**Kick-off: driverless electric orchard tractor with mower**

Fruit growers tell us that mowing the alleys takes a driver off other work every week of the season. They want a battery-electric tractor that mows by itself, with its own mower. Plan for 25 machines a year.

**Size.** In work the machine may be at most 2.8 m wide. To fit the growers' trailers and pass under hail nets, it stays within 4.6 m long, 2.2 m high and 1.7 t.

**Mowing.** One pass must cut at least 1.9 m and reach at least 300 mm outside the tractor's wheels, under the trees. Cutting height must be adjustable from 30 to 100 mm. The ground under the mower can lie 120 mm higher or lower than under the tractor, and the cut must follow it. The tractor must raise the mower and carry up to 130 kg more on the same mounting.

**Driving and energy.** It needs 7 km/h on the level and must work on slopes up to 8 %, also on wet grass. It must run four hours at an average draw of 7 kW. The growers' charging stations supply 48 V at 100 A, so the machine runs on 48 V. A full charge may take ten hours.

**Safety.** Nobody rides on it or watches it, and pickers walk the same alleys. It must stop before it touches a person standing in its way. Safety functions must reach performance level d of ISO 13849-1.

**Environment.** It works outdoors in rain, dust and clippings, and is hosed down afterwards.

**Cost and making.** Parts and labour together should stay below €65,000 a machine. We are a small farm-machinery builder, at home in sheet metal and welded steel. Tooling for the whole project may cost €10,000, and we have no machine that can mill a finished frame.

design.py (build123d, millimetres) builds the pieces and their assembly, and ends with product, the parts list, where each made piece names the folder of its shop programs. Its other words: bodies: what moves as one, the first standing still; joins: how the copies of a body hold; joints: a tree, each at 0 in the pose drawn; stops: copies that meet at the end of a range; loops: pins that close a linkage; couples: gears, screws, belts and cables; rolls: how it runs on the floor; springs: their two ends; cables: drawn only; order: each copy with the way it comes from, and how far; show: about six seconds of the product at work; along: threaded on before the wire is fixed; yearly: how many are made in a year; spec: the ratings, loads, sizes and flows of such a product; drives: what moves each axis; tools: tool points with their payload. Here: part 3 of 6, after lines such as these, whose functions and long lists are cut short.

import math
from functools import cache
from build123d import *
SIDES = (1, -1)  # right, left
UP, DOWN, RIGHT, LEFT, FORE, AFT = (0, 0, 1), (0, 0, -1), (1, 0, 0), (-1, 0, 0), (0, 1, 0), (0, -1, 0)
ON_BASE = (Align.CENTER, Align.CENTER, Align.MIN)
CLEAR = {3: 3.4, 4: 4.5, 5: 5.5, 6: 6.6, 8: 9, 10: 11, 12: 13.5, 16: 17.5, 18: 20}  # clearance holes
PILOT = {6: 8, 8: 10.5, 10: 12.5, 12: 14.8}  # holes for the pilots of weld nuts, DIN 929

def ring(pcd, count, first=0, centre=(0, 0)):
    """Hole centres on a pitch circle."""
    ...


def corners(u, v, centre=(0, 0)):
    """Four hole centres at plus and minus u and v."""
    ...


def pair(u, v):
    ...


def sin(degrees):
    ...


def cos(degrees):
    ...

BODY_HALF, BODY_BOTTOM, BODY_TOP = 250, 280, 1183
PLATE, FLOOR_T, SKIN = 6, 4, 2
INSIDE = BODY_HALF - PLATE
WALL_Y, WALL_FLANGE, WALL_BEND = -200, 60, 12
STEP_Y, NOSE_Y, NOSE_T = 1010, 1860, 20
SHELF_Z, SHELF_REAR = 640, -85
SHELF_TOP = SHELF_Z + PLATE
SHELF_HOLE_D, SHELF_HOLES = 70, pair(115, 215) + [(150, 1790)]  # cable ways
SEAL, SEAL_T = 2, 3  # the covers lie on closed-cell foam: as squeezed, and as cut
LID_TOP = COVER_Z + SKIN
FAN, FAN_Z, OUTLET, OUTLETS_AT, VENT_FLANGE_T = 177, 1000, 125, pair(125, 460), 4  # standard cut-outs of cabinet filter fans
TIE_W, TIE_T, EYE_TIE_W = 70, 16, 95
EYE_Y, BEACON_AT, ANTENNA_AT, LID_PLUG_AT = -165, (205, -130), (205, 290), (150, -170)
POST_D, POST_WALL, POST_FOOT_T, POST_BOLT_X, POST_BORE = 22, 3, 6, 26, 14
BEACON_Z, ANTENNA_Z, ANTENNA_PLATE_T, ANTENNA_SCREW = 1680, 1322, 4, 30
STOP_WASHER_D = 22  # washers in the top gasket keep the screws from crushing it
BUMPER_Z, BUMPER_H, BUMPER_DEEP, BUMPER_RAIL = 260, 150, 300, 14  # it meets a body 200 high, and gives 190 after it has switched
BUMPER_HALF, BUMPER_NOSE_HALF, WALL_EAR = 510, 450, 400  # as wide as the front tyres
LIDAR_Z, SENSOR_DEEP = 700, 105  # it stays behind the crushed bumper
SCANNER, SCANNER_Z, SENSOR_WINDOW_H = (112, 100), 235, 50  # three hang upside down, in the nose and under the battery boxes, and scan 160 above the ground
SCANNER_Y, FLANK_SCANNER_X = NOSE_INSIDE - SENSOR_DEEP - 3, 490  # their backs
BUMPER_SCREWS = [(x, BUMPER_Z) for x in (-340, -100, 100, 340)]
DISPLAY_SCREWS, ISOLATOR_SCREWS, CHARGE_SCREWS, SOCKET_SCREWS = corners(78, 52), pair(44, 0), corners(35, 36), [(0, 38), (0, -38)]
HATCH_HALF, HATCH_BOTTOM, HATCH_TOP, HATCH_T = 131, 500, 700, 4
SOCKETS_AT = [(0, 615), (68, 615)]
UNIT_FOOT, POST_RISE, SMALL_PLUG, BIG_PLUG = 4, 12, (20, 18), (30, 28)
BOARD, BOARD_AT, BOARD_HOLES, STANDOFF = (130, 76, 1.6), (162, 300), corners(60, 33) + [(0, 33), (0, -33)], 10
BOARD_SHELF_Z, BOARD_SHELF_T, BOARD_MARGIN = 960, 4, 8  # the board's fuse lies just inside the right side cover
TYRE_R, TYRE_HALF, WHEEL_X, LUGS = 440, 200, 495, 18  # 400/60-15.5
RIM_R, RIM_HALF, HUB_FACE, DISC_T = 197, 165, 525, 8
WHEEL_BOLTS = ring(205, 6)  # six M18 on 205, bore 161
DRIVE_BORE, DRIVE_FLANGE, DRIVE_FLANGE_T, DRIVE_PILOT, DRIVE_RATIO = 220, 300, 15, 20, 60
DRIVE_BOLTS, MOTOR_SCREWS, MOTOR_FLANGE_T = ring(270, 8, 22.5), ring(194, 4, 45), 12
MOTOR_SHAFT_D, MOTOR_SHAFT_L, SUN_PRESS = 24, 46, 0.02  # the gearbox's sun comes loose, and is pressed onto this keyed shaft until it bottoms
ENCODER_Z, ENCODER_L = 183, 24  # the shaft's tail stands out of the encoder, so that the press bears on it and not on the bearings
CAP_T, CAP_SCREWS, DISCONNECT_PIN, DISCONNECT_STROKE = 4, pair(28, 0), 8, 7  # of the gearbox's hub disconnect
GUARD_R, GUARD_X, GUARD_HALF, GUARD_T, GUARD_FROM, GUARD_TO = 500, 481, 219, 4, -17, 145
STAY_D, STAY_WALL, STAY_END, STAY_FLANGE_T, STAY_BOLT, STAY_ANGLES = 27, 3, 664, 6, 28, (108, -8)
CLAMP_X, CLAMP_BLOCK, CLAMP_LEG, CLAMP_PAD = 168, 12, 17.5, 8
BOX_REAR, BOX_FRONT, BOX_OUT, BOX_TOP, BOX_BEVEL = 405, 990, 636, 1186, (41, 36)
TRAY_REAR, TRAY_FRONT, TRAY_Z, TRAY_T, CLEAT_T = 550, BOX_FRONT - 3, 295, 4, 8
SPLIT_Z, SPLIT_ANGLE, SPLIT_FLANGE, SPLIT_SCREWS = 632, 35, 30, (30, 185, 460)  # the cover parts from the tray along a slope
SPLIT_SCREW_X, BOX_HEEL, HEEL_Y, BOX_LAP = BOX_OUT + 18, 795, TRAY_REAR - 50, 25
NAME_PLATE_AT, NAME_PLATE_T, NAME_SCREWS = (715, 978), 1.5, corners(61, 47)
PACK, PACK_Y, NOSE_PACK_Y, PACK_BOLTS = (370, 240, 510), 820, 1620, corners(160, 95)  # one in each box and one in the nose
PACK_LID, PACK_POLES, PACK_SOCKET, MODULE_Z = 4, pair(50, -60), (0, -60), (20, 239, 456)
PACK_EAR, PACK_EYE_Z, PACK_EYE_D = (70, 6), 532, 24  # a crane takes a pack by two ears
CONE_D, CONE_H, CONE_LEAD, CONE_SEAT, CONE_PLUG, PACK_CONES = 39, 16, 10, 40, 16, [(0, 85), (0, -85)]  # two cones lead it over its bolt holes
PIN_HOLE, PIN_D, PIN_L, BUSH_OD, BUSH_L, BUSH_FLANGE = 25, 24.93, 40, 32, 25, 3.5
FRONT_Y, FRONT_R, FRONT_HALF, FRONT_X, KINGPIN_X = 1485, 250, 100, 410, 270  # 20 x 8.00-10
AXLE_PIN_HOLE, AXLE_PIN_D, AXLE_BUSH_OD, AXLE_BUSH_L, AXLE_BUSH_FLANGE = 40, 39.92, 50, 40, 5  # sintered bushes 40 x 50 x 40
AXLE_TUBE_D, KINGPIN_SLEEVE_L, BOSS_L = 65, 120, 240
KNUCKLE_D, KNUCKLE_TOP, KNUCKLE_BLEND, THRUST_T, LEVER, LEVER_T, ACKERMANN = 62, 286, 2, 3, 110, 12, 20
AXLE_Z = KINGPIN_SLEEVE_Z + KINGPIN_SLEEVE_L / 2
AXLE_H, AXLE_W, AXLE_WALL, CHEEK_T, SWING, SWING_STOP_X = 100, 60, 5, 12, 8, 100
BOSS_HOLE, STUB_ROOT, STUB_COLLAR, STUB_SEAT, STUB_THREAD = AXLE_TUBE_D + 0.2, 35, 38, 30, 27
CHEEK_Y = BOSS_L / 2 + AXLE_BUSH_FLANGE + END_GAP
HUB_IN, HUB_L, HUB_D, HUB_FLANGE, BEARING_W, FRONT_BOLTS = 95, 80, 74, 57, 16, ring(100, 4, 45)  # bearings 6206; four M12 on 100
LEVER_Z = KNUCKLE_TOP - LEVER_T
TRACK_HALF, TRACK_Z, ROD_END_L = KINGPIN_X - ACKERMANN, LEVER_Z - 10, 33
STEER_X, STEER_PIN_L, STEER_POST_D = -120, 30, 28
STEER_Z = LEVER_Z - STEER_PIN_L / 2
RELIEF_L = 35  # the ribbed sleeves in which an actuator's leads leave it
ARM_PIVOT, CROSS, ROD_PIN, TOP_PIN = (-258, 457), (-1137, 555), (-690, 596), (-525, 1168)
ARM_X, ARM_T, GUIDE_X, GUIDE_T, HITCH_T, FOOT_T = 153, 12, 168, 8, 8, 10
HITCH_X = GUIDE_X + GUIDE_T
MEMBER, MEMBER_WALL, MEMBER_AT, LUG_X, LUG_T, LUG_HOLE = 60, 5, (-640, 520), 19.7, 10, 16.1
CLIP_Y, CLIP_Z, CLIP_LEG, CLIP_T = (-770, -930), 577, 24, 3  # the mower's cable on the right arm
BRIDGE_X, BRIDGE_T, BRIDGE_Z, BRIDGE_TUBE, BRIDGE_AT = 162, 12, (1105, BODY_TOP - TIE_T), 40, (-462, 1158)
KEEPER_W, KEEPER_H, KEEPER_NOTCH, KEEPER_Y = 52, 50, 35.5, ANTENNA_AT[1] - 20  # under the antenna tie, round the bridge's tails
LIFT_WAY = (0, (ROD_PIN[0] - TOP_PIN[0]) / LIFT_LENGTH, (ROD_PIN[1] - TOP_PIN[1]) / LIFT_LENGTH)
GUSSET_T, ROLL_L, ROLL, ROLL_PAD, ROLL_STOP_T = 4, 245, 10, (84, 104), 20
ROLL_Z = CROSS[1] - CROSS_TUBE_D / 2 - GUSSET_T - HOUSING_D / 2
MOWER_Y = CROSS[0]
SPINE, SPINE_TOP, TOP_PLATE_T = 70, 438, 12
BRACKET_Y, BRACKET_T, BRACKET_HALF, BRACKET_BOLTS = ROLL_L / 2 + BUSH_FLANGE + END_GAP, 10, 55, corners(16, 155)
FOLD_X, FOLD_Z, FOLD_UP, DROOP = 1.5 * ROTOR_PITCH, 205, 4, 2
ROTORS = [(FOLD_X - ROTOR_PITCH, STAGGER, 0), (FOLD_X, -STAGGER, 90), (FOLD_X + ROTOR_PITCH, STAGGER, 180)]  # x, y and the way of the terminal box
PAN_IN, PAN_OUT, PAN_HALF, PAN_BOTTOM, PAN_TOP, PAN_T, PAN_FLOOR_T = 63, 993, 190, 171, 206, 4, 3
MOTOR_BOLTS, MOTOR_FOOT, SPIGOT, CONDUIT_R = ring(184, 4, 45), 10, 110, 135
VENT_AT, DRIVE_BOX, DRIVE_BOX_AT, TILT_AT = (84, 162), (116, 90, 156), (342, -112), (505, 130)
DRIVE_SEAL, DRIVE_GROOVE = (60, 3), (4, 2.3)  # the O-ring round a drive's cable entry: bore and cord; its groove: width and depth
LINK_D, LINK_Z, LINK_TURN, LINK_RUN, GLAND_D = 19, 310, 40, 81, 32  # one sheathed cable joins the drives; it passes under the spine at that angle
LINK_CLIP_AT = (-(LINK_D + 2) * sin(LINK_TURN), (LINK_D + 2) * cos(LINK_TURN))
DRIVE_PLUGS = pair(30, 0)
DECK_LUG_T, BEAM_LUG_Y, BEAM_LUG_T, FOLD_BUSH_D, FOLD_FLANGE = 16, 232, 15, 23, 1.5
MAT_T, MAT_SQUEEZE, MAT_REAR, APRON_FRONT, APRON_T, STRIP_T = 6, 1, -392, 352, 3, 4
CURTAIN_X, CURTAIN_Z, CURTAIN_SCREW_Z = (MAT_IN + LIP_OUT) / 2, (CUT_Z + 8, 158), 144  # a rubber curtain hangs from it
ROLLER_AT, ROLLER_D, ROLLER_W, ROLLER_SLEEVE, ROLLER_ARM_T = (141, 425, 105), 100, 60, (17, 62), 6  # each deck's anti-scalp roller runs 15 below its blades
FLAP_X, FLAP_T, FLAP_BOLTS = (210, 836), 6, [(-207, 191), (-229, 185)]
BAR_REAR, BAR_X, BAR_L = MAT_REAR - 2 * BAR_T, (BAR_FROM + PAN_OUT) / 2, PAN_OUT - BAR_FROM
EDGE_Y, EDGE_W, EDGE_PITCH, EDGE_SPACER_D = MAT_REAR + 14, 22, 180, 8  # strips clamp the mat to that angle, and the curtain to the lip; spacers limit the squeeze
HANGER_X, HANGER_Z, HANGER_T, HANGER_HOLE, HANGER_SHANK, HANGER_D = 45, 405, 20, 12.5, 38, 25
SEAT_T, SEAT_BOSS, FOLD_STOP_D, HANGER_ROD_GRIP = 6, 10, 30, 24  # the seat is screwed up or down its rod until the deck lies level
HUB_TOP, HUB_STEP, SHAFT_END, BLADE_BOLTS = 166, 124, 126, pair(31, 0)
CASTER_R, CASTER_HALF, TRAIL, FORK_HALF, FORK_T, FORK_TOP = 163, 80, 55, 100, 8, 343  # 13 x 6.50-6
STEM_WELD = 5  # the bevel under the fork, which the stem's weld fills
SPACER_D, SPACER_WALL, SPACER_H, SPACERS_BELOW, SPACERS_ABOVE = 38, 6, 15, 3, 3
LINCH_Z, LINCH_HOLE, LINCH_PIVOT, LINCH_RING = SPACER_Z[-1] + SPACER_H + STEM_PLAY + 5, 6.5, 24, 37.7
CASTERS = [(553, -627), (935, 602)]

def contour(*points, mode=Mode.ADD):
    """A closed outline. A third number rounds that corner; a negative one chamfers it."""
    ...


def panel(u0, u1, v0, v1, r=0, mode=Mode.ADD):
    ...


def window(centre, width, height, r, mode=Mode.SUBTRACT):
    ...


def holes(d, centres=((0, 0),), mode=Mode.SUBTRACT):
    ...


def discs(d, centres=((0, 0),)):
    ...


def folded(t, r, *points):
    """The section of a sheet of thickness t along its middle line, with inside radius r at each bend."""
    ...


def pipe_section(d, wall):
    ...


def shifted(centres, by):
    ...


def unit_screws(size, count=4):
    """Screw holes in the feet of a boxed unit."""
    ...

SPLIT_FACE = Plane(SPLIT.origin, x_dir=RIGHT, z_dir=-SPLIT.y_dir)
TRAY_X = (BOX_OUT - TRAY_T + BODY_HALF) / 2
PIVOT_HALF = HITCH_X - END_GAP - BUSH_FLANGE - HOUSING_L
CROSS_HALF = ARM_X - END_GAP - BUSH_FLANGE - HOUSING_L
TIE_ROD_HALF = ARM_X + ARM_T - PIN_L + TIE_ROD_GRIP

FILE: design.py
def make_caster_fork():
    edge, top, hip = FORK_HALF + FORK_T / 2, FORK_TOP - FORK_T / 2, FORK_TOP - 28
    with BuildPart() as fork:
        with BuildSketch(Plane.XZ):
            folded(FORK_T, 15, (-edge, hip), (-edge, top), (edge, top), (edge, hip))  # S355 wants this radius
        extrude(amount=25, both=True)
        for s in SIDES:
            with BuildSketch(Plane.YZ.offset(s * edge)):
                contour((-25, hip), (25, hip), (16 - TRAIL, CASTER_R - 24, 18), (-32 - TRAIL, CASTER_R - 24, 14))
                holes(12.5, [(-TRAIL, CASTER_R)])
            extrude(amount=FORK_T / 2, both=True)
        with BuildSketch(Plane.XZ):
            low, r = FORK_TOP - FORK_T, PIN_HOLE / 2
            contour((0, low), (r + STEM_WELD, low), (r, low + STEM_WELD), (r, FORK_TOP), (0, FORK_TOP))
        revolve(axis=Axis.Z, mode=Mode.SUBTRACT)
    return fork.part


def make_caster_stem():
    low, top = FORK_TOP - FORK_T, LINCH_Z + 12
    with BuildPart() as stem:
        with BuildSketch(Plane.XZ):
            contour((0, low), (PIN_D / 2, low, -1), (PIN_D / 2, top, -1.5), (0, top))
        revolve(axis=Axis.Z)
        with Locations((0, 0, LINCH_Z)):
            Cylinder(LINCH_HOLE / 2, 2 * PIN_D, rotation=(0, 90, 0), mode=Mode.SUBTRACT)
    return stem.part


def make_height_spacer():
    with BuildPart() as spacer:
        with BuildSketch():
            pipe_section(SPACER_D, SPACER_WALL)
        extrude(amount=SPACER_H)
    return spacer.part


# Bought: fasteners, bushes and bearings
HEX = {3: (5.5, 2), 6: (10, 4), 8: (13, 5.3), 10: (16, 6.4), 12: (18, 7.5), 16: (24, 10), 18: (27, 11.5)}  # across flats, head height
NUT = {6: (5.2, 7), 8: (6.8, 9.2), 10: (8.4, 11.4), 12: (10.8, 14.4), 16: (14.8, 19.6)}  # lock nuts: hexagon, whole


def hexagon(d, height):
    """A chamfered hexagon on z = 0, added to the open part."""
    flats = HEX[d][0]
    with BuildSketch() as outline:
        RegularPolygon(flats / 2, 6, major_radius=False)
    extrude(outline.sketch, amount=height)
    with BuildSketch(Plane.XZ) as corner:
        contour((flats / 2 - 0.2, height), (flats, height), (flats, height - flats / 2 * math.tan(math.radians(30))))
    revolve(corner.sketch, axis=Axis.Z, mode=Mode.SUBTRACT)


@cache
def make_screw(standard, d, length):
    """A screw with its head on z = 0: hexagon, socket cap, button or pan."""
    with BuildPart() as screw:
        if standard in ("ISO4017", "wheel bolt"):
            hexagon(d, HEX[d][1])
        else:
            across, height, edge = {"ISO4762": (1.5 * d + (d < 12), d, 0.1 * d), "ISO7380": (1.75 * d, 0.55 * d, 0.45 * d), "ISO7045": (1.87 * d, 0.8 * d, 0.4 * d)}[standard]
            with BuildSketch(Plane.XZ):
                contour((0, 0), (across / 2, 0), (across / 2, height, edge), (0, height))
            revolve(axis=Axis.Z)
            with BuildSketch(Plane.XY.offset(height)):
                RegularPolygon(0.38 * d, 6)
            extrude(amount=-height / 2, mode=Mode.SUBTRACT)
        Cylinder(d / 2, length, align=(Align.CENTER, Align.CENTER, Align.MAX))
    return screw.part


@cache
def make_nut(standard, d, _=0):
    with BuildPart() as nut:
        hexagon(d, NUT[d][0] if standard == "ISO7040" else d / 2)
        if standard == "ISO7040":
            Cylinder(0.45 * HEX[d][0], NUT[d][1], align=ON_BASE)
        Cylinder(d / 2, 4 * d, mode=Mode.SUBTRACT)
    return nut.part


def make_weld_nut(d, flats, height):  # DIN 929
    with BuildPart() as nut:
        with BuildSketch():
            RegularPolygon(flats / 2, 6, major_radius=False)
            holes(d)
        extrude(amount=height)
        with BuildSketch():
            pipe_section(PILOT[d] - 0.1, (PILOT[d] - 0.1 - d) / 2)
        extrude(amount=-0.12 * d)
    return nut.part


@cache
def make_ring(outside, bore, height):
    """A washer, a bearing ring or a seal."""
    with BuildPart() as part:
        with BuildSketch():
            pipe_section(outside, (outside - bore) / 2)
        extrude(amount=height)
    return part.part


def make_threaded_rod(length):  # M12, down from z = 0
    with BuildPart() as rod:
        Cylinder(6, length, align=(Align.CENTER, Align.CENTER, Align.MAX))
    return rod.part


def make_o_ring(bore, cord):
    with BuildPart() as seal:
        Torus((bore + cord) / 2, cord / 2)
    return seal.part


def make_grease_nipple():  # DIN 71412 A, M6
    with BuildPart() as nipple:
        with BuildSketch(Plane.XZ):
            contour((1.25, -5.5), (3, -5.5, -0.6), (3, 3), (2.45, 4.4), (2.45, 5.8), (3.25, 6.8), (3.25, 7.9), (1.6, 10.5), (0, 10.5), (0, 0), (1.25, 0))
        revolve(axis=Axis.Z)
        with BuildSketch():
            RegularPolygon(3.5, 6, major_radius=False)
        extrude(amount=3)
    return nipple.part


def make_shoulder_screw(d, length, thread, thread_length):  # ISO 7379
    with BuildPart() as screw:
        with BuildSketch(Plane.XZ):
            contour((0, 0.7 * d), (0.75 * d, 0.7 * d, -0.8), (0.75 * d, 0), (d / 2, 0), (d / 2, -length), (thread / 2, -length), (thread / 2, -length - thread_length, -1), (0, -length - thread_length))
        revolve(axis=Axis.Z)
        with BuildSketch(Plane.XY.offset(0.7 * d)):
            RegularPolygon(0.29 * d, 6)
        extrude(amount=-0.4 * d, mode=Mode.SUBTRACT)
    return screw.part


def make_bush(bore, outside, length, flange, t):
    """A flanged bush; its flange stands on z = 0."""
    with BuildPart() as bush:
        with BuildSketch(Plane.XZ):
            contour((bore / 2, t, -0.6), (flange / 2, t), (flange / 2, 0), (outside / 2, 0), (outside / 2, t - length, -0.5), (bore / 2, t - length))
        revolve(axis=Axis.Z)
    return bush.part


def make_fold_bush():
    with BuildPart() as bush:
        add(make_bush(20, FOLD_BUSH_D, BEAM_LUG_T + FOLD_FLANGE, 30, FOLD_FLANGE))
        with BuildSketch(Plane.YZ):  # the grease hole
            discs(4, [(0, -BEAM_LUG_T / 2)])
        extrude(amount=-FOLD_BUSH_D, mode=Mode.SUBTRACT)
    return bush.part


def make_rod_end_body():
    with BuildPart() as body:
        Cylinder(16, 12)
        with BuildSketch():
            contour((13, 0), (13, 6.5), (21, 6), (54, 6, -1.2), (54, 0))
        revolve(axis=Axis.X)
        Sphere(11.15, mode=Mode.SUBTRACT)
    return body.part


def make_rod_end_ball():
    with BuildPart() as ball:
        Sphere(11.12)
        Box(30, 30, 16, mode=Mode.INTERSECT)
        Cylinder(6.01, 16, mode=Mode.SUBTRACT)
    return ball.part


def make_hub_bearing(outer):
    mid, play = BEARING_W / 2, 0.1 * outer
    land, crest = 20.2 + play, 26 + play
    track = [(land, 0), (land, mid - 4.5 - play), (crest, mid - 4.5 - play, 3), (crest, mid + 4.5 + play, 3), (land, mid + 4.5 + play), (land, BEARING_W)]
    seat = 31 if outer else STUB_SEAT / 2
    with BuildPart() as race:
        with BuildSketch(Plane.XZ):
            contour(*track, (seat, BEARING_W, -0.5), (seat, 0, -0.5))
        revolve(axis=Axis.Z)
    return race.part


def make_stay_cap():
    rib = STAY_D / 2 - STAY_WALL + 0.3  # squeezed in the tube
    with BuildPart() as cap:
        with BuildSketch(Plane.XZ):
            contour((0, 3), (STAY_D / 2, 3, 2), (STAY_D / 2, 0), (rib, 0), (rib, -12, -1), (8, -12), (8, 0), (0, 0))
        revolve(axis=Axis.Z)
    return cap.part


def make_hole_plug(d, flange, rise, deep):
    """A rubber plug; its flange stands on z = 0."""
    with BuildPart() as plug:
        with BuildSketch(Plane.XZ):
            contour((0, rise), (flange / 2, rise, rise / 2), (flange / 2, 0), (d / 2, 0), (d / 2, -deep, -0.5), (0, -deep))
        revolve(axis=Axis.Z)
    return plug.part


def make_cable_seal(leads):  # a split insert that grips each lead
    with BuildPart() as seal:
        add(make_hole_plug(SHELF_HOLE_D, SHELF_HOLE_D + 10, 3, 9))
        for x, y, d in leads:
            with Locations((x, y)):
                Cylinder(d / 2, 30, mode=Mode.SUBTRACT)
    return seal.part


def make_box_seal(length):  # on the edges of a battery box's roof and rear wall, squeezed against the body
    with BuildPart() as seal:
        with BuildSketch(Plane.XZ):
            panel(-2.5, 8, -SKIN - 1.5, 1.5, 1)
            panel(0, 9, -SKIN, 0, mode=Mode.SUBTRACT)
        extrude(amount=length / 2, both=True)
    return seal.part


def make_linch_pin():  # DIN 11023, across the stem
    with BuildPart() as pin:
        with BuildSketch():
            contour((-28, 0), (-28, 5, 2), (-12.5, 5), (-12.5, 3), (23, 3, -1.5), (23, 0))
        revolve(axis=Axis.X)
        with Locations((-LINCH_PIVOT, 0, 0)):
            Cylinder(1.3, 12, rotation=(90, 0, 0), mode=Mode.SUBTRACT)
    return pin.part


def make_linch_ring():
    """The spring ring; its ends lie in the pin's head, at the origin."""
    with BuildPart() as spring:
        with BuildLine() as path:
            Line((0, 0.5), (0, 6))
            ThreePointArc((0, 6), (LINCH_RING, 0), (0, -6))
            Line((0, -6), (0, -0.5))
            fillet([v for v in path.vertices() if abs(v.Y) > 1], 3)
        with BuildSketch(Plane.XZ.offset(-0.5)):
            Circle(1.2)
        sweep(path=path.wires()[0])
    return spring.part


def make_eye_bolt():  # DIN 580, M16
    with BuildPart() as bolt:
        with BuildSketch(Plane.XZ):
            contour((0, -27), (8, -27, -1.2), (8, 0), (17.5, 0), (17.5, 5.4), (4, 12), (0, 12))
        revolve(axis=Axis.Z)
        with Locations(Location((0, 0, 32), (90, 0, 0))):
            Torus(24.5, 7)
    return bolt.part


def make_u_bolt():
    leg = STAY_D / 2 + CLAMP_BLOCK + CLAMP_PAD + 13
    with BuildPart() as bolt:
        with BuildLine(Plane.XZ) as path:
            Line((-CLAMP_LEG, -leg), (-CLAMP_LEG, 0))
            ThreePointArc((-CLAMP_LEG, 0), (0, CLAMP_LEG), (CLAMP_LEG, 0))
            Line((CLAMP_LEG, 0), (CLAMP_LEG, -leg))
        with BuildSketch(Plane.XY.offset(-leg)):
            discs(8, [(-CLAMP_LEG, 0)])
        sweep(path=path.wires()[0])
    return bolt.part


def make_clamp_block():
    with BuildPart() as block:
        with BuildSketch():
            RectangleRounded(56, 34, 3)
            holes(CLEAR[8], pair(CLAMP_LEG, 0))
        extrude(amount=CLAMP_BLOCK + 3)
        with Locations((0, 0, CLAMP_BLOCK + STAY_D / 2)):
            Cylinder(STAY_D / 2, 40, rotation=(90, 0, 0), mode=Mode.SUBTRACT)
    return block.part


def make_cable_clip(d, leg):
    r = d / 2 + CLIP_T
    with BuildPart() as clip:
        with BuildSketch(Plane.YZ):
            panel(-8, leg, 0, CLIP_T)
            discs(2 * r, [(leg, r)])
            holes(d + 0.2, [(leg, r)])
        extrude(amount=8, both=True)
        Cylinder(CLEAR[6] / 2, 4 * CLIP_T, mode=Mode.SUBTRACT)
    return clip.part


def make_standoff():
    with BuildPart() as standoff:
        hexagon(3, STANDOFF)
        Cylinder(1.5, 6, align=(Align.CENTER, Align.CENTER, Align.MAX))
        with Locations((0, 0, STANDOFF)):
            Cylinder(1.5, 12, mode=Mode.SUBTRACT)
    return standoff.part


def make_knob_screw():
    with BuildPart() as knob:
        with BuildSketch(Plane.XZ):
            contour((0, -12), (3, -12), (3, 0), (11, 0), (11, 14, 2), (5, 14), (5, 9), (0, 9))
        revolve(axis=Axis.Z)
    return knob.part


# Bought: wheels. Their axis is z, the outer side +z.
def make_rear_tyre():
    rows = [(-14, 0, 440, 394), (55, 11, 438, 390), (125, 20, 428, 382), (178, 25.5, 410, 350), (TYRE_HALF + 2, 27.5, 388, 315)]  # along a lug: across, degrees round, top and root radius
    with BuildPart() as lug:
        for z, turn, top, root in rows:
            with BuildSketch(Plane.XY.offset(z)):
                contour(*[(r * cos(270 + turn + a), r * sin(270 + turn + a)) for r, a in ((top, 0), (top, 5), (root, 7), (root, -2))])
        loft(ruled=True)
    twin = lug.part.mirror(Plane.XY).rotate(Axis.Z, 180 / LUGS)
    with BuildPart() as tyre:
        with BuildSketch(Plane.XZ):
            right = [(RIM_R, RIM_HALF, -4), (224, RIM_HALF), (250, TYRE_HALF - 3, 45), (386, TYRE_HALF - 3, 55)]
            contour(*right, (406, 0, 900), *[(p[0], -p[1], *p[2:]) for p in right[::-1]])
        revolve(axis=Axis.Z)
        with PolarLocations(0, LUGS):
            add([lug.part, twin])
        with BuildSketch(Plane.XZ):  # the air
            right = [(RIM_R - 1, RIM_HALF - 20), (230, RIM_HALF - 15), (260, TYRE_HALF - 22, 40), (368, TYRE_HALF - 22, 75)]
            contour(*right, *[(p[0], -p[1], *p[2:]) for p in right[::-1]])
        revolve(axis=Axis.Z, mode=Mode.SUBTRACT)
    return tyre.part

def make_tyre(radius, half, bead, rim_half, shoulder, grooves=()):
    with BuildPart() as tyre:
        with BuildSketch(Plane.XZ):
            for inset, mode in ((0, Mode.ADD), (10, Mode.SUBTRACT)):
                right = [(bead - inset, rim_half - inset, -2), (bead + 14, rim_half - inset), (bead + 30, half - inset, 14), (radius - inset, half - inset, shoulder - inset)]
                contour(*right, *[(p[0], -p[1], *p[2:]) for p in right[::-1]], mode=mode)
            for z in grooves:
                window((radius, z), 10, 8, 2)
        revolve(axis=Axis.Z)
    return tyre.part


def make_rim(bead, half, t, lip, disc_z, disc_t, bore, bolts=(), bolt=0, hub=0):
    well, seat = bead - lip, bead - t / 2
    right = [(bead + lip, half + 3 * t), (bead + lip - t, half + t / 2), (seat, half + t / 2), (seat, 0.74 * half), (well, 0.58 * half)]
    with BuildPart() as rim:
        with BuildSketch(Plane.XZ):
            folded(t, t / 2, *right, *[(r, -z) for r, z in right[::-1]])
            panel(bore / 2, well, disc_z, disc_z + disc_t)
            if hub:
                panel(bore / 2, bore / 2 + 5, -hub, hub)
                panel(14, bore / 2, 12.3 - hub, hub - 12.3)
        revolve(axis=Axis.Z)
        if bolts:
            with BuildSketch(Plane.XY.offset(disc_z)):
                discs(CLEAR[bolt], bolts)
            extrude(amount=disc_t, mode=Mode.SUBTRACT)
    return rim.part


def make_caster_bearings():
    """The caster wheel's two bearings on their sleeve, which spans the fork."""
    right = [(6.1, FORK_HALF), (14, FORK_HALF), (14, 60.3), (17.45, 60.3), (17.45, 48), (10, 48)]
    with BuildPart() as sleeve:
        with BuildSketch(Plane.XZ):
            contour(*right, *[(r, -z) for r, z in right[::-1]])
        revolve(axis=Axis.Z)
    return sleeve.part


def make_roller():
    bore, half = ROLLER_SLEEVE[0] / 2 + 0.15, ROLLER_W / 2
    with BuildPart() as roller:
        with BuildSketch(Plane.XZ):
            contour((bore, -half, -0.5), (ROLLER_D / 2, -half, 15), (ROLLER_D / 2, half, 15), (bore, half, -0.5))
        revolve(axis=Axis.Z)
    return roller.part


def make_mudguard():
    r = GUARD_R - GUARD_T / 2
    right = [(r - 43, GUARD_HALF - 2), (r - 28, GUARD_HALF - 2), (r - 22, GUARD_HALF - 8), (r - 3, GUARD_HALF - 14), (r - 3, 142), (r + 1, 134)]
    line = [*right, *[(a, -z) for a, z in right[::-1]]]
    with BuildPart() as guard:
        for t, first, sweep_by in ((GUARD_T, GUARD_FROM, GUARD_TO - GUARD_FROM), (10, GUARD_TO - 1, 1.5)):  # the shell, and the bead at its tail
            with BuildSketch(Plane.XZ.rotated((0, 0, first))):
                folded(t, 1, *(line if t == GUARD_T else [(r - 40, GUARD_HALF - 5), (r + 2, GUARD_HALF - 10), (r + 2, 10 - GUARD_HALF), (r - 40, 5 - GUARD_HALF)]))
            revolve(axis=Axis.Z, revolution_arc=sweep_by)
        for angle in STAY_ANGLES:  # flat seats for the clamps
            seat = Plane.YZ.rotated((0, 0, angle)).offset(GUARD_R)
            with BuildSketch(seat):
                for k in SIDES:
                    window((0, k * CLAMP_X), 60, 38, 4, Mode.ADD)
            extrude(amount=-CLAMP_PAD)
            with BuildSketch(seat):
                discs(CLEAR[8], corners(CLAMP_LEG, CLAMP_X))
            extrude(amount=-2 * CLAMP_PAD, mode=Mode.SUBTRACT)
    return guard.part


# Bought: wheel gearbox, from the side plate outward
GEAR_FACE = HUB_FACE - BODY_HALF
GEAR_NOSE = GEAR_FACE + 16


def make_gearbox_housing():
    pilot = DRIVE_BORE / 2 - 0.15
    with BuildPart() as housing:
        with BuildSketch(Plane.XZ):
            contour((30, -DRIVE_PILOT), (pilot, -DRIVE_PILOT, -1.5), (pilot, 0), (DRIVE_FLANGE / 2, 0), (DRIVE_FLANGE / 2, DRIVE_FLANGE_T, -1), (110, DRIVE_FLANGE_T), (110, 155, 10), (82, 175, 10), (82, GEAR_FACE - 23), (62.5, GEAR_FACE - 23), (62.5, 145), (92, 145), (92, 5), (30, 5))
        revolve(axis=Axis.Z)
        with BuildSketch():
            discs(CLEAR[12], DRIVE_BOLTS)
        extrude(amount=DRIVE_FLANGE_T, mode=Mode.SUBTRACT)
        with BuildSketch(Plane.XY.offset(-DRIVE_PILOT)):
            discs(8, MOTOR_SCREWS)
        extrude(amount=18, mode=Mode.SUBTRACT)
    return housing.part


def make_gearbox_hub():
    """The wheel flange with its shaft, and the planets of both stages on their carriers."""
    with BuildPart() as hub:
        with BuildSketch(Plane.XZ):
            contour((0, 124), (80, 124), (80, 142), (34.97, 142), (34.97, GEAR_FACE - 20), (120, GEAR_FACE - 20), (120, GEAR_FACE, -1), (80.3, GEAR_FACE), (80.3, GEAR_NOSE, -2), (0, GEAR_NOSE))
            panel(20, 80, 58, 72)
        revolve(axis=Axis.Z)
        for z, width in ((22, 36), (72, 52)):
            with BuildSketch(Plane.XY.offset(z)):
                discs(72, ring(108, 3))
            extrude(amount=width)
        with BuildSketch(Plane.XY.offset(GEAR_FACE)):
            discs(18, WHEEL_BOLTS)
        extrude(amount=-20, mode=Mode.SUBTRACT)
        with BuildSketch(Plane.XY.offset(GEAR_NOSE)):
            discs(6, CAP_SCREWS)
        extrude(amount=-12, mode=Mode.SUBTRACT)
        Cylinder(DISCONNECT_PIN / 2, GEAR_NOSE, align=ON_BASE, mode=Mode.SUBTRACT)
    return hub.part


def make_disconnect_cap():
    """Turned over, its dome pushes the pin in, which slides the sun's sprung coupling out of mesh: the wheel then runs free of motor and brake."""
    r = DISCONNECT_PIN / 2 + 2
    with BuildPart() as cap:
        with BuildSketch(Plane.XZ):
            contour((r, 0), (38, 0), (38, CAP_T, -0.5), (r + CAP_T, CAP_T), (r + CAP_T, CAP_T + DISCONNECT_STROKE, 3), (0, CAP_T + DISCONNECT_STROKE), (0, DISCONNECT_STROKE), (r, DISCONNECT_STROKE))
        revolve(axis=Axis.Z)
        with BuildSketch():
            discs(CLEAR[6], CAP_SCREWS)
        extrude(amount=CAP_T, mode=Mode.SUBTRACT)
    return cap.part


def make_disconnect_pin():
    with BuildPart() as pin:
        with BuildSketch(Plane.XZ):
            panel(0, DISCONNECT_PIN / 2, 121, GEAR_NOSE + DISCONNECT_STROKE)
        revolve(axis=Axis.Z)
    return pin.part


def make_gearbox_sun():
    bore, mouth, floor = (MOTOR_SHAFT_D - SUN_PRESS) / 2, -14, MOTOR_SHAFT_L - DRIVE_PILOT
    with BuildPart() as sun:
        with BuildSketch(Plane.XZ):
            contour((bore, mouth, -1), (17.5, mouth), (17.5, 120, -1), (0, 120), (0, floor), (bore, floor))
        revolve(axis=Axis.Z)
        with Locations((0, 0, mouth)):  # the keyway, which also lets the air out
            Box(15.3, 8, floor - mouth, align=(Align.MIN, Align.CENTER, Align.MIN), mode=Mode.SUBTRACT)
    return sun.part


# Bought: traction motor, from its flange inward
def make_traction_housing():
    with BuildPart() as housing:
        with BuildSketch(Plane.XZ):
            contour((26, -4), (29.95, -4), (29.95, 0), (107, 0), (107, MOTOR_FLANGE_T), (84, MOTOR_FLANGE_T), (84, 135, 6), (26, 135), (26, 120), (78, 120), (78, 20), (26, 20))
        revolve(axis=Axis.Z)
        with BuildSketch(Plane.XY.offset(22)):
            with PolarLocations(85.5, 24, 7.5):
                Rectangle(6, 4)  # cooling ribs
        extrude(amount=100)
        with Locations((0, 92, 85)):
            Box(60, 22, 60)  # terminals
        with BuildSketch():
            discs(CLEAR[8], MOTOR_SCREWS)
        extrude(amount=MOTOR_FLANGE_T, mode=Mode.SUBTRACT)
    return housing.part


def make_stator(outside, bore, length):
    with BuildPart() as stator:
        with BuildSketch(Plane.XZ):
            panel(bore / 2, outside / 2, 0, length)
            panel(bore / 2 + 4, outside / 2 - 6, -9, length + 9, 6)  # end windings
        revolve(axis=Axis.Z)
    return stator.part


def make_traction_rotor():
    r, tail = MOTOR_SHAFT_D / 2, ENCODER_Z + ENCODER_L + 1
    with BuildPart() as rotor:
        with BuildSketch(Plane.XZ):
            contour((0, -MOTOR_SHAFT_L), (r, -MOTOR_SHAFT_L, -1), (r, -4), (12.48, -4), (12.48, 20.2), (16, 20.2), (16, 32), (50, 32), (50, 108), (16, 108), (16, 119.8), (12.48, 119.8), (12.48, 135.3), (10, 135.3), (10, tail, -0.5), (0, tail))
        revolve(axis=Axis.Z)
        with Locations((0, 0, -42)):
            Box(15, 8, 32, align=(Align.MIN, Align.CENTER, Align.MIN))  # key
    return rotor.part


def make_traction_brake():
    with BuildPart() as brake:
        with BuildSketch(Plane.XZ):
            contour((56, 0), (64, 0), (64, 48, 3), (16, 48), (16, 10.6), (56, 10.6))
        revolve(axis=Axis.Z)
    return brake.part


def make_traction_encoder():  # with a hollow shaft right through
    with BuildPart() as encoder:
        with BuildSketch(Plane.XZ):
            contour((10.2, 0), (29, 0), (29, ENCODER_L, 2), (10.2, ENCODER_L))
        revolve(axis=Axis.Z)
    return encoder.part


# Bought: rotor motor, standing on z = 0 with its terminal box toward +x
def make_rotor_housing():
    with BuildPart() as housing:
        with BuildSketch(Plane.XZ):
            contour((26, -3.5), (SPIGOT / 2, -3.5, -0.5), (SPIGOT / 2, 0), (100, 0), (100, MOTOR_FOOT, 3), (82, MOTOR_FOOT), (82, 232, 4), (0, 232), (0, 222), (26, 222), (26, 205), (77, 205), (77, 22), (26, 22))
        revolve(axis=Axis.Z)
        with Locations((87, 0, 128)):
            Box(16, 60, 64)  # neck
        with Locations((128, 0, 79)):
            add(make_block(68, 100, 99, 9))  # terminal box
        with BuildSketch(Plane((161, 0, 77.5), x_dir=FORE, z_dir=(cos(31), 0, sin(31)))) as joint:  # the lid's slanted joint, and its two screws
            panel(-59, 59, 0, 121, 10)
        extrude(amount=2.5, both=True)
        with BuildSketch(joint.workplanes[0]):
            discs(7, pair(54.5, 60))
        extrude(amount=5.5)
        with Locations((CONDUIT_R, 0, 70)):
            Cylinder(12, 14, align=ON_BASE)
            Cylinder(10.1, 20, align=ON_BASE, mode=Mode.SUBTRACT)
        with BuildSketch():
            discs(CLEAR[8], MOTOR_BOLTS)
        extrude(amount=MOTOR_FOOT, mode=Mode.SUBTRACT)
    return housing.part


def make_rotor_cap():
    with BuildPart() as cap:
        with BuildSketch(Plane.XZ):
            contour((82, 188), (89, 188), (89, 248, 16), (0, 250), (0, 246), (82, 244, 10))
        revolve(axis=Axis.Z)
        with Locations((0, 0, 198)):
            with PolarLocations(88, 4, 45):
                Cylinder(5, 8, rotation=(0, 90, 0))  # its four screws
    return cap.part


def make_rotor_shaft():
    shoulder, end = HUB_TOP - PAN_TOP, SHAFT_END - PAN_TOP
    with BuildPart() as rotor:
        with BuildSketch(Plane.XZ):
            contour((4, end), (9.5, end, -0.8), (9.5, shoulder), (12.48, shoulder), (12.48, 20.2), (16, 20.2), (16, 75), (40, 75), (40, 145), (16, 145), (16, 204.8), (12.48, 204.8), (12.48, 220), (0, 220), (0, end + 20), (4, end + 20))
        revolve(axis=Axis.Z)
        with Locations((6, 0, end + 4)):
            Box(6, 5.98, 32, align=(Align.MIN, Align.CENTER, Align.MIN))  # key
    return rotor.part


def make_conduit():
    with BuildPart() as conduit:
        with BuildSketch(Plane.XZ):
            ribs = [p for z in range(38, 68, 6) for p in ((9, z), (11, z + 3))]
            contour((7, -8), (10, -8), (10, 0), (15, 0), (15, 34, 3), (9, 34), *ribs, (9.9, 68), (9.9, 80), (7, 80))
        revolve(axis=Axis.Z)
    return conduit.part


def make_duct_vent():  # a membrane under its cap lets the duct breathe, and keeps water out
    with BuildPart() as vent:
        with BuildSketch(Plane.XZ):
            contour((7, -6), (10, -6), (10, 0), (19, 0), (19, 30, 3), (0, 30), (0, 22), (7, 22))
        revolve(axis=Axis.Z)
    return vent.part


def make_link_gland():  # M32 x 1.5, closed on its cable
    with BuildPart() as gland:
        with BuildSketch(Plane.XZ):
            contour((0, -9), (GLAND_D / 2, -9, -0.7), (GLAND_D / 2, 0), (17, 0), (17, 35, 6), (0, 35))
        revolve(axis=Axis.Z)
        for z, height in ((0, 8), (10, 12)):  # body and dome nut
            with BuildSketch(Plane.XY.offset(z)):
                RegularPolygon(18, 6, major_radius=False)
            extrude(amount=height)
        Cylinder(LINK_D / 2, 80, mode=Mode.SUBTRACT)
    return gland.part


def make_rotor_drive():
    (bore, _), (width, depth) = DRIVE_SEAL, DRIVE_GROOVE
    with BuildPart() as drive:
        add(make_unit(DRIVE_BOX, 2, plugs=DRIVE_PLUGS, plug=BIG_PLUG, entry=46))
        with BuildSketch():
            pipe_section(bore + 2 * width, width)
        extrude(amount=depth, mode=Mode.SUBTRACT)
        with BuildSketch(Plane.YZ.offset(-DRIVE_BOX[0] / 2)):  # for the link's gland
            discs(GLAND_D, [(0, LINK_Z - PAN_TOP)])
        extrude(amount=12, mode=Mode.SUBTRACT)
    return drive.part


# Bought: linear actuators. The rear pin lies along x at the origin, the rod points to +z, the motor lies at +y.
def make_actuator_housing(closed, stroke, neck, pin, eye, rod, tube, wide, deep, motor, leads):
    with BuildPart() as housing:
        with BuildSketch(Plane.XY.offset(30)):
            contour((-wide / 2, -0.75 * tube, 12), (wide / 2, -0.75 * tube, 12), (wide / 2, deep, 0.42 * wide), (-wide / 2, deep, 0.42 * wide))
        extrude(amount=45)
        with BuildSketch(Plane.XY.offset(75)):
            contour((-wide / 2, tube / 2, 8), (wide / 2, tube / 2, 8), (wide / 2, deep, 0.42 * wide), (-wide / 2, deep, 0.42 * wide))
        extrude(amount=motor - 75)
        for end in (0, -1):
            fillet(housing.faces().sort_by(Axis.Z)[end].edges(), 5)
        with BuildSketch(Plane.XY.offset(46)):  # the seam of the gear cover
            Rectangle(4 * deep, 4 * deep)
            contour((1 - wide / 2, 1 - 0.75 * tube, 11), (wide / 2 - 1, 1 - 0.75 * tube, 11), (wide / 2 - 1, deep - 1, 0.42 * wide - 1), (1 - wide / 2, deep - 1, 0.42 * wide - 1), mode=Mode.SUBTRACT)
        extrude(amount=1, mode=Mode.SUBTRACT)
        with BuildSketch(Plane.XY.offset(30)):  # its screws
            discs(7, pair(wide / 2 - 11, tube) + [(0, deep - 12)])
        extrude(amount=-2)
        with Locations(*[(x, y, motor) for x, y in leads]):
            Cylinder(5, RELIEF_L, align=ON_BASE)
            with Locations(*[(0, 0, z) for z in range(12, RELIEF_L, 5)]):
                Cylinder(6.5, 2.5)
        with BuildSketch(Plane.YZ):
            contour((-pin, 32), (-pin, -pin, pin - 1), (pin, -pin, pin - 1), (pin, 32))
            holes(pin)
        extrude(amount=eye / 2, both=True)
    return housing.part


def make_actuator_tube(closed, stroke, neck, pin, eye, rod, tube, wide, deep, motor, leads):
    with BuildPart() as part:
        with BuildSketch(Plane.XY.offset(75)):
            RectangleRounded(tube, tube, 5)
            holes(rod + 0.2)
            holes(3, corners(tube / 2, tube / 4))  # grooves of the extrusion
        extrude(amount=closed - neck - 75)
    return part.part


def make_actuator_wiper(closed, stroke, neck, pin, eye, rod, tube, wide, deep, motor, leads):
    with BuildPart() as wiper:
        with BuildSketch(Plane.XY.offset(closed - neck)):
            RectangleRounded(tube + 4, tube + 4, 7)
            holes(rod + 0.2)
        extrude(amount=13)
        with BuildSketch(Plane.XY.offset(closed - neck + 13)):  # its screws
            discs(5.5, corners(tube / 2 - 4.5, tube / 2 - 4.5))
        extrude(amount=2)
    return wiper.part


def make_actuator_rod(closed, stroke, neck, pin, eye, rod, tube, wide, deep, motor, leads):
    """Its eye lies at the origin."""
    with BuildPart() as part:
        with Locations((0, 0, 75 - closed)):
            Cylinder(rod / 2, closed - 75, align=ON_BASE)
        with BuildSketch(Plane.XY.offset(-2.5 * pin)):  # the seam of its end fitting
            pipe_section(rod + 2, 1.6)
        extrude(amount=1, mode=Mode.SUBTRACT)
        Cylinder(pin + 1, eye, rotation=(0, 90, 0))
        Cylinder(pin / 2, eye, rotation=(0, 90, 0), mode=Mode.SUBTRACT)
    return part.part


# Bought: electrics
def make_unit(size, screws=4, ribs=0, plugs=(), plug=SMALL_PLUG, entry=0):
    """A boxed unit on a base plate, with keyed sockets on top, cooling ribs on the half that they leave free, and a cable entry below."""
    width, length, height = size
    with BuildPart() as unit:
        with BuildSketch():
            RectangleRounded(width, length + 36, 6)
            holes(CLEAR[6], unit_screws(size, screws))
        extrude(amount=UNIT_FOOT)
        with BuildSketch():
            RectangleRounded(width, length, 8)
        extrude(amount=height)
        fillet(unit.faces().sort_by(Axis.Z)[-1].edges(), 3)
        if ribs:
            with Locations((0, -math.copysign(length / 5, plugs[0][1]), height)):
                with GridLocations((width - 30) / (ribs - 1), 0, ribs, 1):
                    Box(3, length / 2, 20)
        for x, y in plugs:
            with Locations((x, y, height)):
                Box(*plug, POST_RISE, align=ON_BASE)
        if entry:
            Cylinder(entry / 2, 20, align=ON_BASE, mode=Mode.SUBTRACT)
    return unit.part


def make_pack_case():
    width, length, height = PACK
    with BuildPart() as case:
        with BuildSketch():
            RectangleRounded(width, length, 10)
        extrude(amount=height - PACK_LID)
        with Locations((0, 0, MODULE_Z[0])):
            Box(width - 8, length - 8, height, align=ON_BASE, mode=Mode.SUBTRACT)
        with BuildSketch():
            discs(10, PACK_BOLTS)
            discs(CONE_SEAT, PACK_CONES)
        extrude(amount=17, mode=Mode.SUBTRACT)
        half, t = PACK_EAR[0] / 2, PACK_EAR[1]
        for k in SIDES:
            with BuildSketch(Plane.XZ.offset(k * (length + t) / 2)):
                contour((-half, height - 50), (half, height - 50), (half, PACK_EYE_Z + 26, 25), (-half, PACK_EYE_Z + 26, 25))
                holes(PACK_EYE_D, [(0, PACK_EYE_Z)])
            extrude(amount=t / 2, both=True)
    return case.part


def make_pack_lid():
    with BuildPart() as lid:
        with BuildSketch():
            RectangleRounded(*PACK[:2], 10)
        extrude(amount=PACK_LID)
        with Locations(*[(*pole, PACK_LID) for pole in PACK_POLES]):
            Cylinder(14, POST_RISE, align=ON_BASE)
        with Locations((*PACK_SOCKET, PACK_LID)):
            Box(24, 18, POST_RISE, align=ON_BASE)
    return lid.part


def make_pack_module():  # eight prismatic cells with their links
    with BuildPart() as module:
        with GridLocations(177, 57, 2, 4):
            Box(174, 54, 207, align=ON_BASE)
        Box(PACK[0] - 8, PACK[1] - 8, 6, align=ON_BASE)
        with Locations((0, 0, 207)):
            with GridLocations(96, 114, 4, 2):
                Box(22, 80, 10, align=ON_BASE)
    return module.part


def make_block(width, length, height, r=3):
    with BuildPart() as block:
        Box(width, length, height, align=ON_BASE)
        fillet(block.edges(), min(r, height / 4))
    return block.part


def make_display():
    with BuildPart() as display:
        with BuildSketch():
            RectangleRounded(174, 122, 5)
        extrude(amount=10)
        with BuildSketch():
            RectangleRounded(138, 88, 4)
        extrude(amount=-35)
        with BuildSketch():
            discs(4, DISPLAY_SCREWS)
        extrude(amount=8, mode=Mode.SUBTRACT)
        with Locations((0, 0, 10)):
            Box(118, 68, 4, mode=Mode.SUBTRACT)
    return display.part


def make_button(collar, height, deep, lit=False):
    """The body of a 22 mm panel button, with its contact block."""
    with BuildPart() as body:
        with BuildSketch(Plane.XZ):
            contour((0, -deep), (10, -deep), (10, -14), (11, -14), (11, 0), (collar / 2, 0), (collar / 2, height, 1.2), (9, height), (9, height - 1), (0, height - 1))
            if lit:
                panel(6.5, 9, height - 2, height, mode=Mode.SUBTRACT)  # the light ring
        revolve(axis=Axis.Z)
    return body.part


def make_stop_head():
    with BuildPart() as head:
        with BuildSketch(Plane.XZ):
            contour((0, 10), (8.8, 10), (8.8, 18), (20, 18, 1.5), (20, 34, 8), (0, 34))
        revolve(axis=Axis.Z)
        with BuildSketch(Plane.XY.offset(18)):  # the grip for turning it free
            discs(4, ring(42, 16))
        extrude(amount=16, mode=Mode.SUBTRACT)
    return head.part


def make_isolator():
    with BuildPart() as isolator:
        with BuildSketch(Plane.XZ):
            contour((0, -60), (30, -60, 3), (30, 0), (62, 0), (62, 4, 2), (52, 4), (50, 22, 8), (32, 24), (30, 34, 4), (0, 34))
        revolve(axis=Axis.Z)
        with Locations((0, 0, 38)):
            Box(14, 56, 16)  # handle
        with BuildSketch():
            discs(5, ISOLATOR_SCREWS)
        extrude(amount=12, mode=Mode.SUBTRACT)
    return isolator.part


def make_charge_socket():
    with BuildPart() as socket:
        with BuildSketch():
            RectangleRounded(92, 98, 8)
            holes(CLEAR[6], CHARGE_SCREWS)
        extrude(amount=7)
        with BuildSketch(Plane.XZ):
            contour((0, -50), (30, -50, 3), (30, 0), (35, 0), (35, 36), (38, 36), (38, 46, 5), (24, 50), (0, 50))
        revolve(axis=Axis.Z)
        with Locations((0, 38, 28)):
            Box(34, 12, 42)  # hinge of the flap
    return socket.part


def make_implement_socket():
    with BuildPart() as socket:
        with BuildSketch():
            RectangleRounded(44, 88, 4)
            holes(CLEAR[4], SOCKET_SCREWS)
        extrude(amount=4)
        with BuildSketch():
            RectangleRounded(44, 64, 5)
        extrude(amount=26)
        with BuildSketch(Plane.XY.offset(8)):
            RectangleRounded(36, 56, 3)
        extrude(amount=18, mode=Mode.SUBTRACT)
        with BuildSketch():
            RectangleRounded(32, 50, 3)
        extrude(amount=-20)
        with Locations((0, 34, 19)):  # the pegs of the locking lever
            with GridLocations(26, 0, 2, 1):
                Cylinder(2.5, 10, rotation=(90, 0, 0))
    return socket.part


def make_implement_plug():
    with BuildPart() as plug:
        with BuildSketch(Plane.XY.offset(26)):
            RectangleRounded(46, 66, 7)
        extrude(amount=55)
        fillet(plug.faces().sort_by(Axis.Z)[-1].edges(), 6)
        with BuildSketch(Plane.XY.offset(8)):
            RectangleRounded(35.6, 55.6, 3)
        extrude(amount=18)
        with Locations((0, 0, 81)):
            Cylinder(16, 18, align=ON_BASE)
    return plug.part


def make_beacon_base():
    with BuildPart() as base:
        with BuildSketch(Plane.XZ):
            contour((POST_D / 2 + 0.1, 0), (20, 0, 2), (20, 18), (58, 40), (77, 42, 3), (75, 84, 2), (0, 84), (0, 35), (POST_D / 2 + 0.1, 35))
        revolve(axis=Axis.Z)
        with Locations((0, 0, 84)):
            Cylinder(24, 80, align=ON_BASE)  # LED tower
        with Locations((0, 16, 9)):
            Cylinder(3, 16, rotation=(90, 0, 0), mode=Mode.SUBTRACT)
    return base.part


def make_beacon_lens():
    with BuildPart() as lens:
        with BuildSketch(Plane.XZ):
            contour((67, 84), (72, 84), (72, 90), (71, 91), (72, 92), (72, 98, 1), (69, 98), (58, 222, 28), (0, 226), (0, 223), (55, 219, 25))
        revolve(axis=Axis.Z)
    return lens.part


def make_antenna():
    with BuildPart() as antenna:
        with BuildSketch(Plane.XZ):
            contour((0, 12), (28, 12), (34, 22), (73, 45, 2), (73, 52, 3), (40, 74, 90), (0, 77))
        revolve(axis=Axis.Z)
    return antenna.part


def make_antenna_base():
    screws = corners(ANTENNA_SCREW, ANTENNA_SCREW)
    with BuildPart() as base:
        with BuildSketch():
            RectangleRounded(76, 76, 10)
            discs(18, [(0, 45)])
        extrude(amount=6)
        with BuildSketch():
            Circle(28)
            with Locations(*screws):
                RegularPolygon(5, 6, major_radius=False)  # its captive nuts
        extrude(amount=12)
        with BuildSketch():
            discs(5, screws)
        extrude(amount=12, mode=Mode.SUBTRACT)
        with Locations((0, 46, 0)):
            Cylinder(7, 36, align=(Align.CENTER, Align.CENTER, Align.MAX))  # the capped service socket
    return base.part


def make_sensor(width, height, screws):  # the housing of a lidar or scanner, with its back on y = 0
    with BuildPart() as sensor:
        with BuildSketch(Plane.XZ):
            RectangleRounded(width, height, 6)
        extrude(amount=-SENSOR_DEEP)
        with BuildSketch(Plane.XZ):
            discs(6, [(x, 0) for x, _ in screws])
        extrude(amount=-14, mode=Mode.SUBTRACT)
    return sensor.part


def make_sensor_window(r):
    with BuildPart() as head:
        Cylinder(r, SENSOR_WINDOW_H, align=ON_BASE)
        fillet(head.edges().sort_by(Axis.Z)[-1], 10)
    return head.part


def make_bumper_rail():
    with BuildPart() as rail:
        with BuildSketch(Plane.XZ):
            Rectangle(2 * BUMPER_HALF, BUMPER_H)
            holes(6, shifted(BUMPER_SCREWS, (0, -BUMPER_Z)))
        extrude(amount=-BUMPER_RAIL)
    return rail.part


def make_safety_edge():
    right = [(BUMPER_HALF, BUMPER_RAIL), (BUMPER_HALF, 60), (BUMPER_NOSE_HALF, BUMPER_DEEP, 30)]
    with BuildPart() as edge:
        with BuildSketch():
            contour(*right, *[(-p[0], *p[1:]) for p in right[::-1]])
        extrude(amount=BUMPER_H / 2, both=True)
        with BuildSketch(Plane.YZ):
            contour((BUMPER_DEEP, BUMPER_H / 2), (BUMPER_DEEP - 35, BUMPER_H / 2), (BUMPER_DEEP, BUMPER_H / 2 - 35))
        extrude(amount=BUMPER_HALF, both=True, mode=Mode.SUBTRACT)
    return edge.part


def make_vent(cut, screws, deep):
    """A louvred filter under a rain hood, which is open toward +y. The frame, with the fan if it has one, reaches deep into the cut-out."""
    with BuildPart() as vent:
        with BuildSketch():
            RectangleRounded(cut + 46, cut + 46, 8)
            holes(CLEAR[6], screws)
        extrude(amount=VENT_FLANGE_T)
        with BuildSketch():
            RectangleRounded(cut + 4, cut + 4, 4)
        extrude(amount=55)
        with BuildSketch(Plane.XY.offset(VENT_FLANGE_T)):
            panel(-cut / 2, cut / 2, -cut / 2, cut)
        extrude(amount=55 - VENT_FLANGE_T - 2, mode=Mode.SUBTRACT)
        with BuildSketch():
            RectangleRounded(cut - 1, cut - 1, 4)
            holes(cut - 10)
        extrude(amount=-deep)
        with BuildSketch():
            with GridLocations(0, 12, 1, cut // 12 - 1):
                Rectangle(cut - 16, 8)
        extrude(amount=VENT_FLANGE_T, mode=Mode.SUBTRACT)
        if deep > NOSE_T:
            with Locations((0, 0, -deep)):
                Cylinder(30, 45, align=ON_BASE)  # the fan's motor, on its struts
                with PolarLocations(0, 2, 45, 180):
                    Box(cut - 4, 8, 5, align=ON_BASE)
    return vent.part


# Where each copy stands
def at(origin, way=UP, x=None):
    """A place whose z points that way."""
    return Location(Plane(origin, x_dir=x or (FORE if abs(way[0]) == 1 else RIGHT), z_dir=way))


def side_on(x, y=0, z=0):
    """For a plate drawn in y and z; its thickness runs to the right."""
    return at((x, y, z), RIGHT)


def both_sides(x, t, y=0, z=0):
    return [side_on(x, y, z), side_on(-x - t, y, z)]


def across(y, x=0, z=0):
    """For a plate drawn in x and z; its thickness runs aft."""
    return at((x, y, z), AFT)


def outward(x, centres, way=1):
    """On both sides, at each y and z, pointing away from the middle (or to it)."""
    return [at((s * x, y, z), (way * s, 0, 0)) for s in SIDES for y, z in centres]


def facing(y, centres, way=AFT):
    return [at((x, y, z), way) for x, z in centres]


def lying(z, centres, way=UP):
    return [at((x, y, z), way) for x, y in centres]


def on(places, z=0, centres=((0, 0),), way=UP):
    """At height z in each of these places."""
    return [place * at((x, y, z), way) for place in places for x, y in centres]


def tube_ends(places, length):
    return [place * end for place in places for end in (at((0, 0, length)), at((0, 0, 0), DOWN))]


HERE = [Location()]
GEARBOXES = outward(BODY_HALF, [(0, TYRE_R)])
TRACTION_MOTORS = [at((s * (BODY_HALF - DRIVE_PILOT), 0, TYRE_R), (-s, 0, 0), (0, 0, s)) for s in SIDES]
CLAMPS = [at((s * GUARD_X + k * CLAMP_X, GUARD_R * cos(a), TYRE_R + GUARD_R * sin(a)), (0, cos(a), sin(a)), (0, -sin(a), cos(a))) for s in SIDES for a in STAY_ANGLES for k in SIDES]
PACKS = lying(TRAY_Z + TRAY_T, pair(TRAY_X, PACK_Y)) + lying(SHELF_TOP, [(0, NOSE_PACK_Y)])
BOX_SCREWS = on([Location(SPLIT_FACE)], SKIN, [(s * SPLIT_SCREW_X, run) for s in SIDES for run in SPLIT_SCREWS])
POSTS = lying(LID_TOP, [BEACON_AT, ANTENNA_AT])
BEACON, ANTENNA = lying(BEACON_Z, [BEACON_AT]), lying(ANTENNA_Z, [ANTENNA_AT])
HATCH_FACE = WALL_Y - SEAL - HATCH_T
SOCKETS = facing(HATCH_FACE, SOCKETS_AT)
NAME_PLATES, FANS, OUTLETS = outward(BOX_OUT, [NAME_PLATE_AT]), facing(NOSE_Y, [(0, FAN_Z)], FORE), facing(STEP_Y, OUTLETS_AT, FORE)
SCANNERS = [Pos(0, SCANNER_Y, SCANNER_Z)] + [Pos(s * FLANK_SCANNER_X, PACK_Y, SCANNER_Z) * Rot(0, 0, -90 * s) for s in SIDES]
STOP_BOARD = [at((*BOARD_AT, BOARD_SHELF_Z + STANDOFF), UP, LEFT)]
AXLE_PIN = facing(FRONT_Y - CHEEK_Y - CHEEK_T, [(0, AXLE_Z)])
KNUCKLES = lying(0, pair(KINGPIN_X, FRONT_Y))
FRONT_HUBS = outward(KINGPIN_X + HUB_IN, [(FRONT_Y, FRONT_R)])
ROD_ENDS = [at((s * TRACK_HALF, FRONT_Y - LEVER, TRACK_Z), UP, (-s, 0, 0)) for s in SIDES]
STEER_POSTS = lying(LEVER_Z, [(x, FRONT_Y + LEVER) for x in (STEER_X, KINGPIN_X)])
STEER_CASE, STEER_ROD = ([at((x, FRONT_Y + LEVER, STEER_Z), RIGHT, UP)] for x in (STEER_X, KINGPIN_X))
LIFT_CASE, LIFT_ROD = ([at((0, *pin), LIFT_WAY)] for pin in (TOP_PIN, ROD_PIN))
PIVOT_PINS = outward(HITCH_X + HITCH_T, [ARM_PIVOT])
CARDAN_PINS = outward(ARM_X + ARM_T, [CROSS]) + [at((0, MOWER_Y + k * (BRACKET_Y + BRACKET_T), ROLL_Z), (0, k, 0), DOWN) for k in SIDES]
HOUSINGS = outward(PIVOT_HALF, [ARM_PIVOT]) + outward(CROSS_HALF, [CROSS])
AXLE_BOSS, ROLL_SHAFT = [at((0, FRONT_Y - BOSS_L / 2, AXLE_Z), FORE)], [at((0, MOWER_Y - ROLL_L / 2, ROLL_Z), FORE)]
CLIPS = [at((ARM_X, y, CLIP_Z - CLIP_LEG), LEFT, AFT) for y in CLIP_Y]
LIFT_PINS = [side_on(LUG_X + LUG_T, *pin) for pin in (TOP_PIN, ROD_PIN)]
MOWER = Pos(0, MOWER_Y, 0)
DECKS = [MOWER, MOWER * Rot(0, 0, 180)]
FOLDS = [deck * at((FOLD_X, 0, FOLD_Z), (0, k, 0)) for deck in DECKS for k in SIDES]
SPINDLES = [deck * Pos(x, y, 0) * Rot(0, 0, turn) for deck in DECKS for x, y, turn in ROTORS]
MOTORS = on(SPINDLES, PAN_TOP)
FLAPS = [MOWER * at((s * x, *bolt), (s, 0, 0)) for s in SIDES for x in FLAP_X for bolt in FLAP_BOLTS]
EDGES = [MOWER * edge for s in SIDES for edge in (at((s * BAR_X, EDGE_Y, PAN_BOTTOM), DOWN), at((s * CURTAIN_X, APRON_FRONT, CURTAIN_SCREW_Z), FORE))]  # the steel under each clamped edge of rubber
ROLLERS = [MOWER * place for place in outward(ROLLER_AT[0], [ROLLER_AT[1:]])]
HANGERS = on(DECKS, 0, [(HANGER_X, 0)])
LINK_CLIP = [MOWER * at((*LINK_CLIP_AT, SPINE_TOP - SPINE), DOWN, (cos(LINK_TURN), sin(LINK_TURN), 0))]
SWIVELS = [MOWER * Pos(s * x, y, 0) for s in SIDES for x, y in CASTERS]
CASTER_WHEELS = [swivel * side_on(0, -TRAIL, CASTER_R) for swivel in SWIVELS]

WASHERS = {  # name as sold; outside, bore, thickness
    "Hood washer": ("thick washer DIN7349 M6", 17, 6.4, 3), "Hub washer": ("thick washer DIN6340 M8", 23, 8.4, 4), "Rod end washer": ("small washer ISO7092 M12", 20, 13, 2),
    "Steering washer": ("large washer ISO7093 M10", 30, 10.5, 2.5), "Kingpin washer": ("large washer DIN440 M16", 56, 17.5, 5), "Stop washer": ("large washer DIN440 M6", STOP_WASHER_D, 6.6, SEAL),
    "Thrust ring": ("hardened support ring DIN988 S45 x 55", 55, 45, THRUST_T),
    "Stub washer": ("thick washer DIN7349 M16", 40, 17, 6), "Lift pin washer": ("ISO7089 M12", 24, 13, 2.5),
    **{name: ("thick washer DIN7349 M12", FOLD_STOP_D, 13, 6) for name in ("Fold washer", "Fold stop")},
    "Edge spacer": ("plain steel spacer 5.3 x 8 x 5", EDGE_SPACER_D, 5.3, MAT_T - MAT_SQUEEZE),
}
SHIMS = {"Pin shim": (35, PIN_HOLE), "Axle shim": (50, AXLE_PIN_HOLE), "Fold shim": (28, 20)}  # DIN 988: outside and bore
RODS = {"Tie rod": 2 * TIE_ROD_HALF, "Hanger rod": 150}
AT = {
    "Rear wall": [Pos(0, WALL_Y, 0)], "Side plate": both_sides(INSIDE, PLATE), "Drive ring": outward(INSIDE, [(0, TYRE_R)], -1),
    "Floor": [Pos(0, 0, BODY_BOTTOM)], "Step wall": [across(STEP_Y)], "Shelf": [Pos(0, 0, SHELF_Z)], "Front wall": [across(NOSE_Y)],
    "Axle brace": [side_on(-PLATE / 2)], "Axle cheek": [across(FRONT_Y - CHEEK_Y), across(FRONT_Y + CHEEK_Y + CHEEK_T)],
    "Swing stop": both_sides(SWING_STOP_X - CHEEK_T, CHEEK_T, FRONT_Y), "Nose lug": [side_on(0)], "Eye tie": [Pos(0, 0, BODY_TOP - TIE_T)], "Antenna tie": [Pos(0, ANTENNA_AT[1], BODY_TOP - TIE_T)],
    "Bridge keeper": [across(KEEPER_Y, x, z) for x, z in pair(BRIDGE_X + BRIDGE_T / 2, BRIDGE_Z[1])],
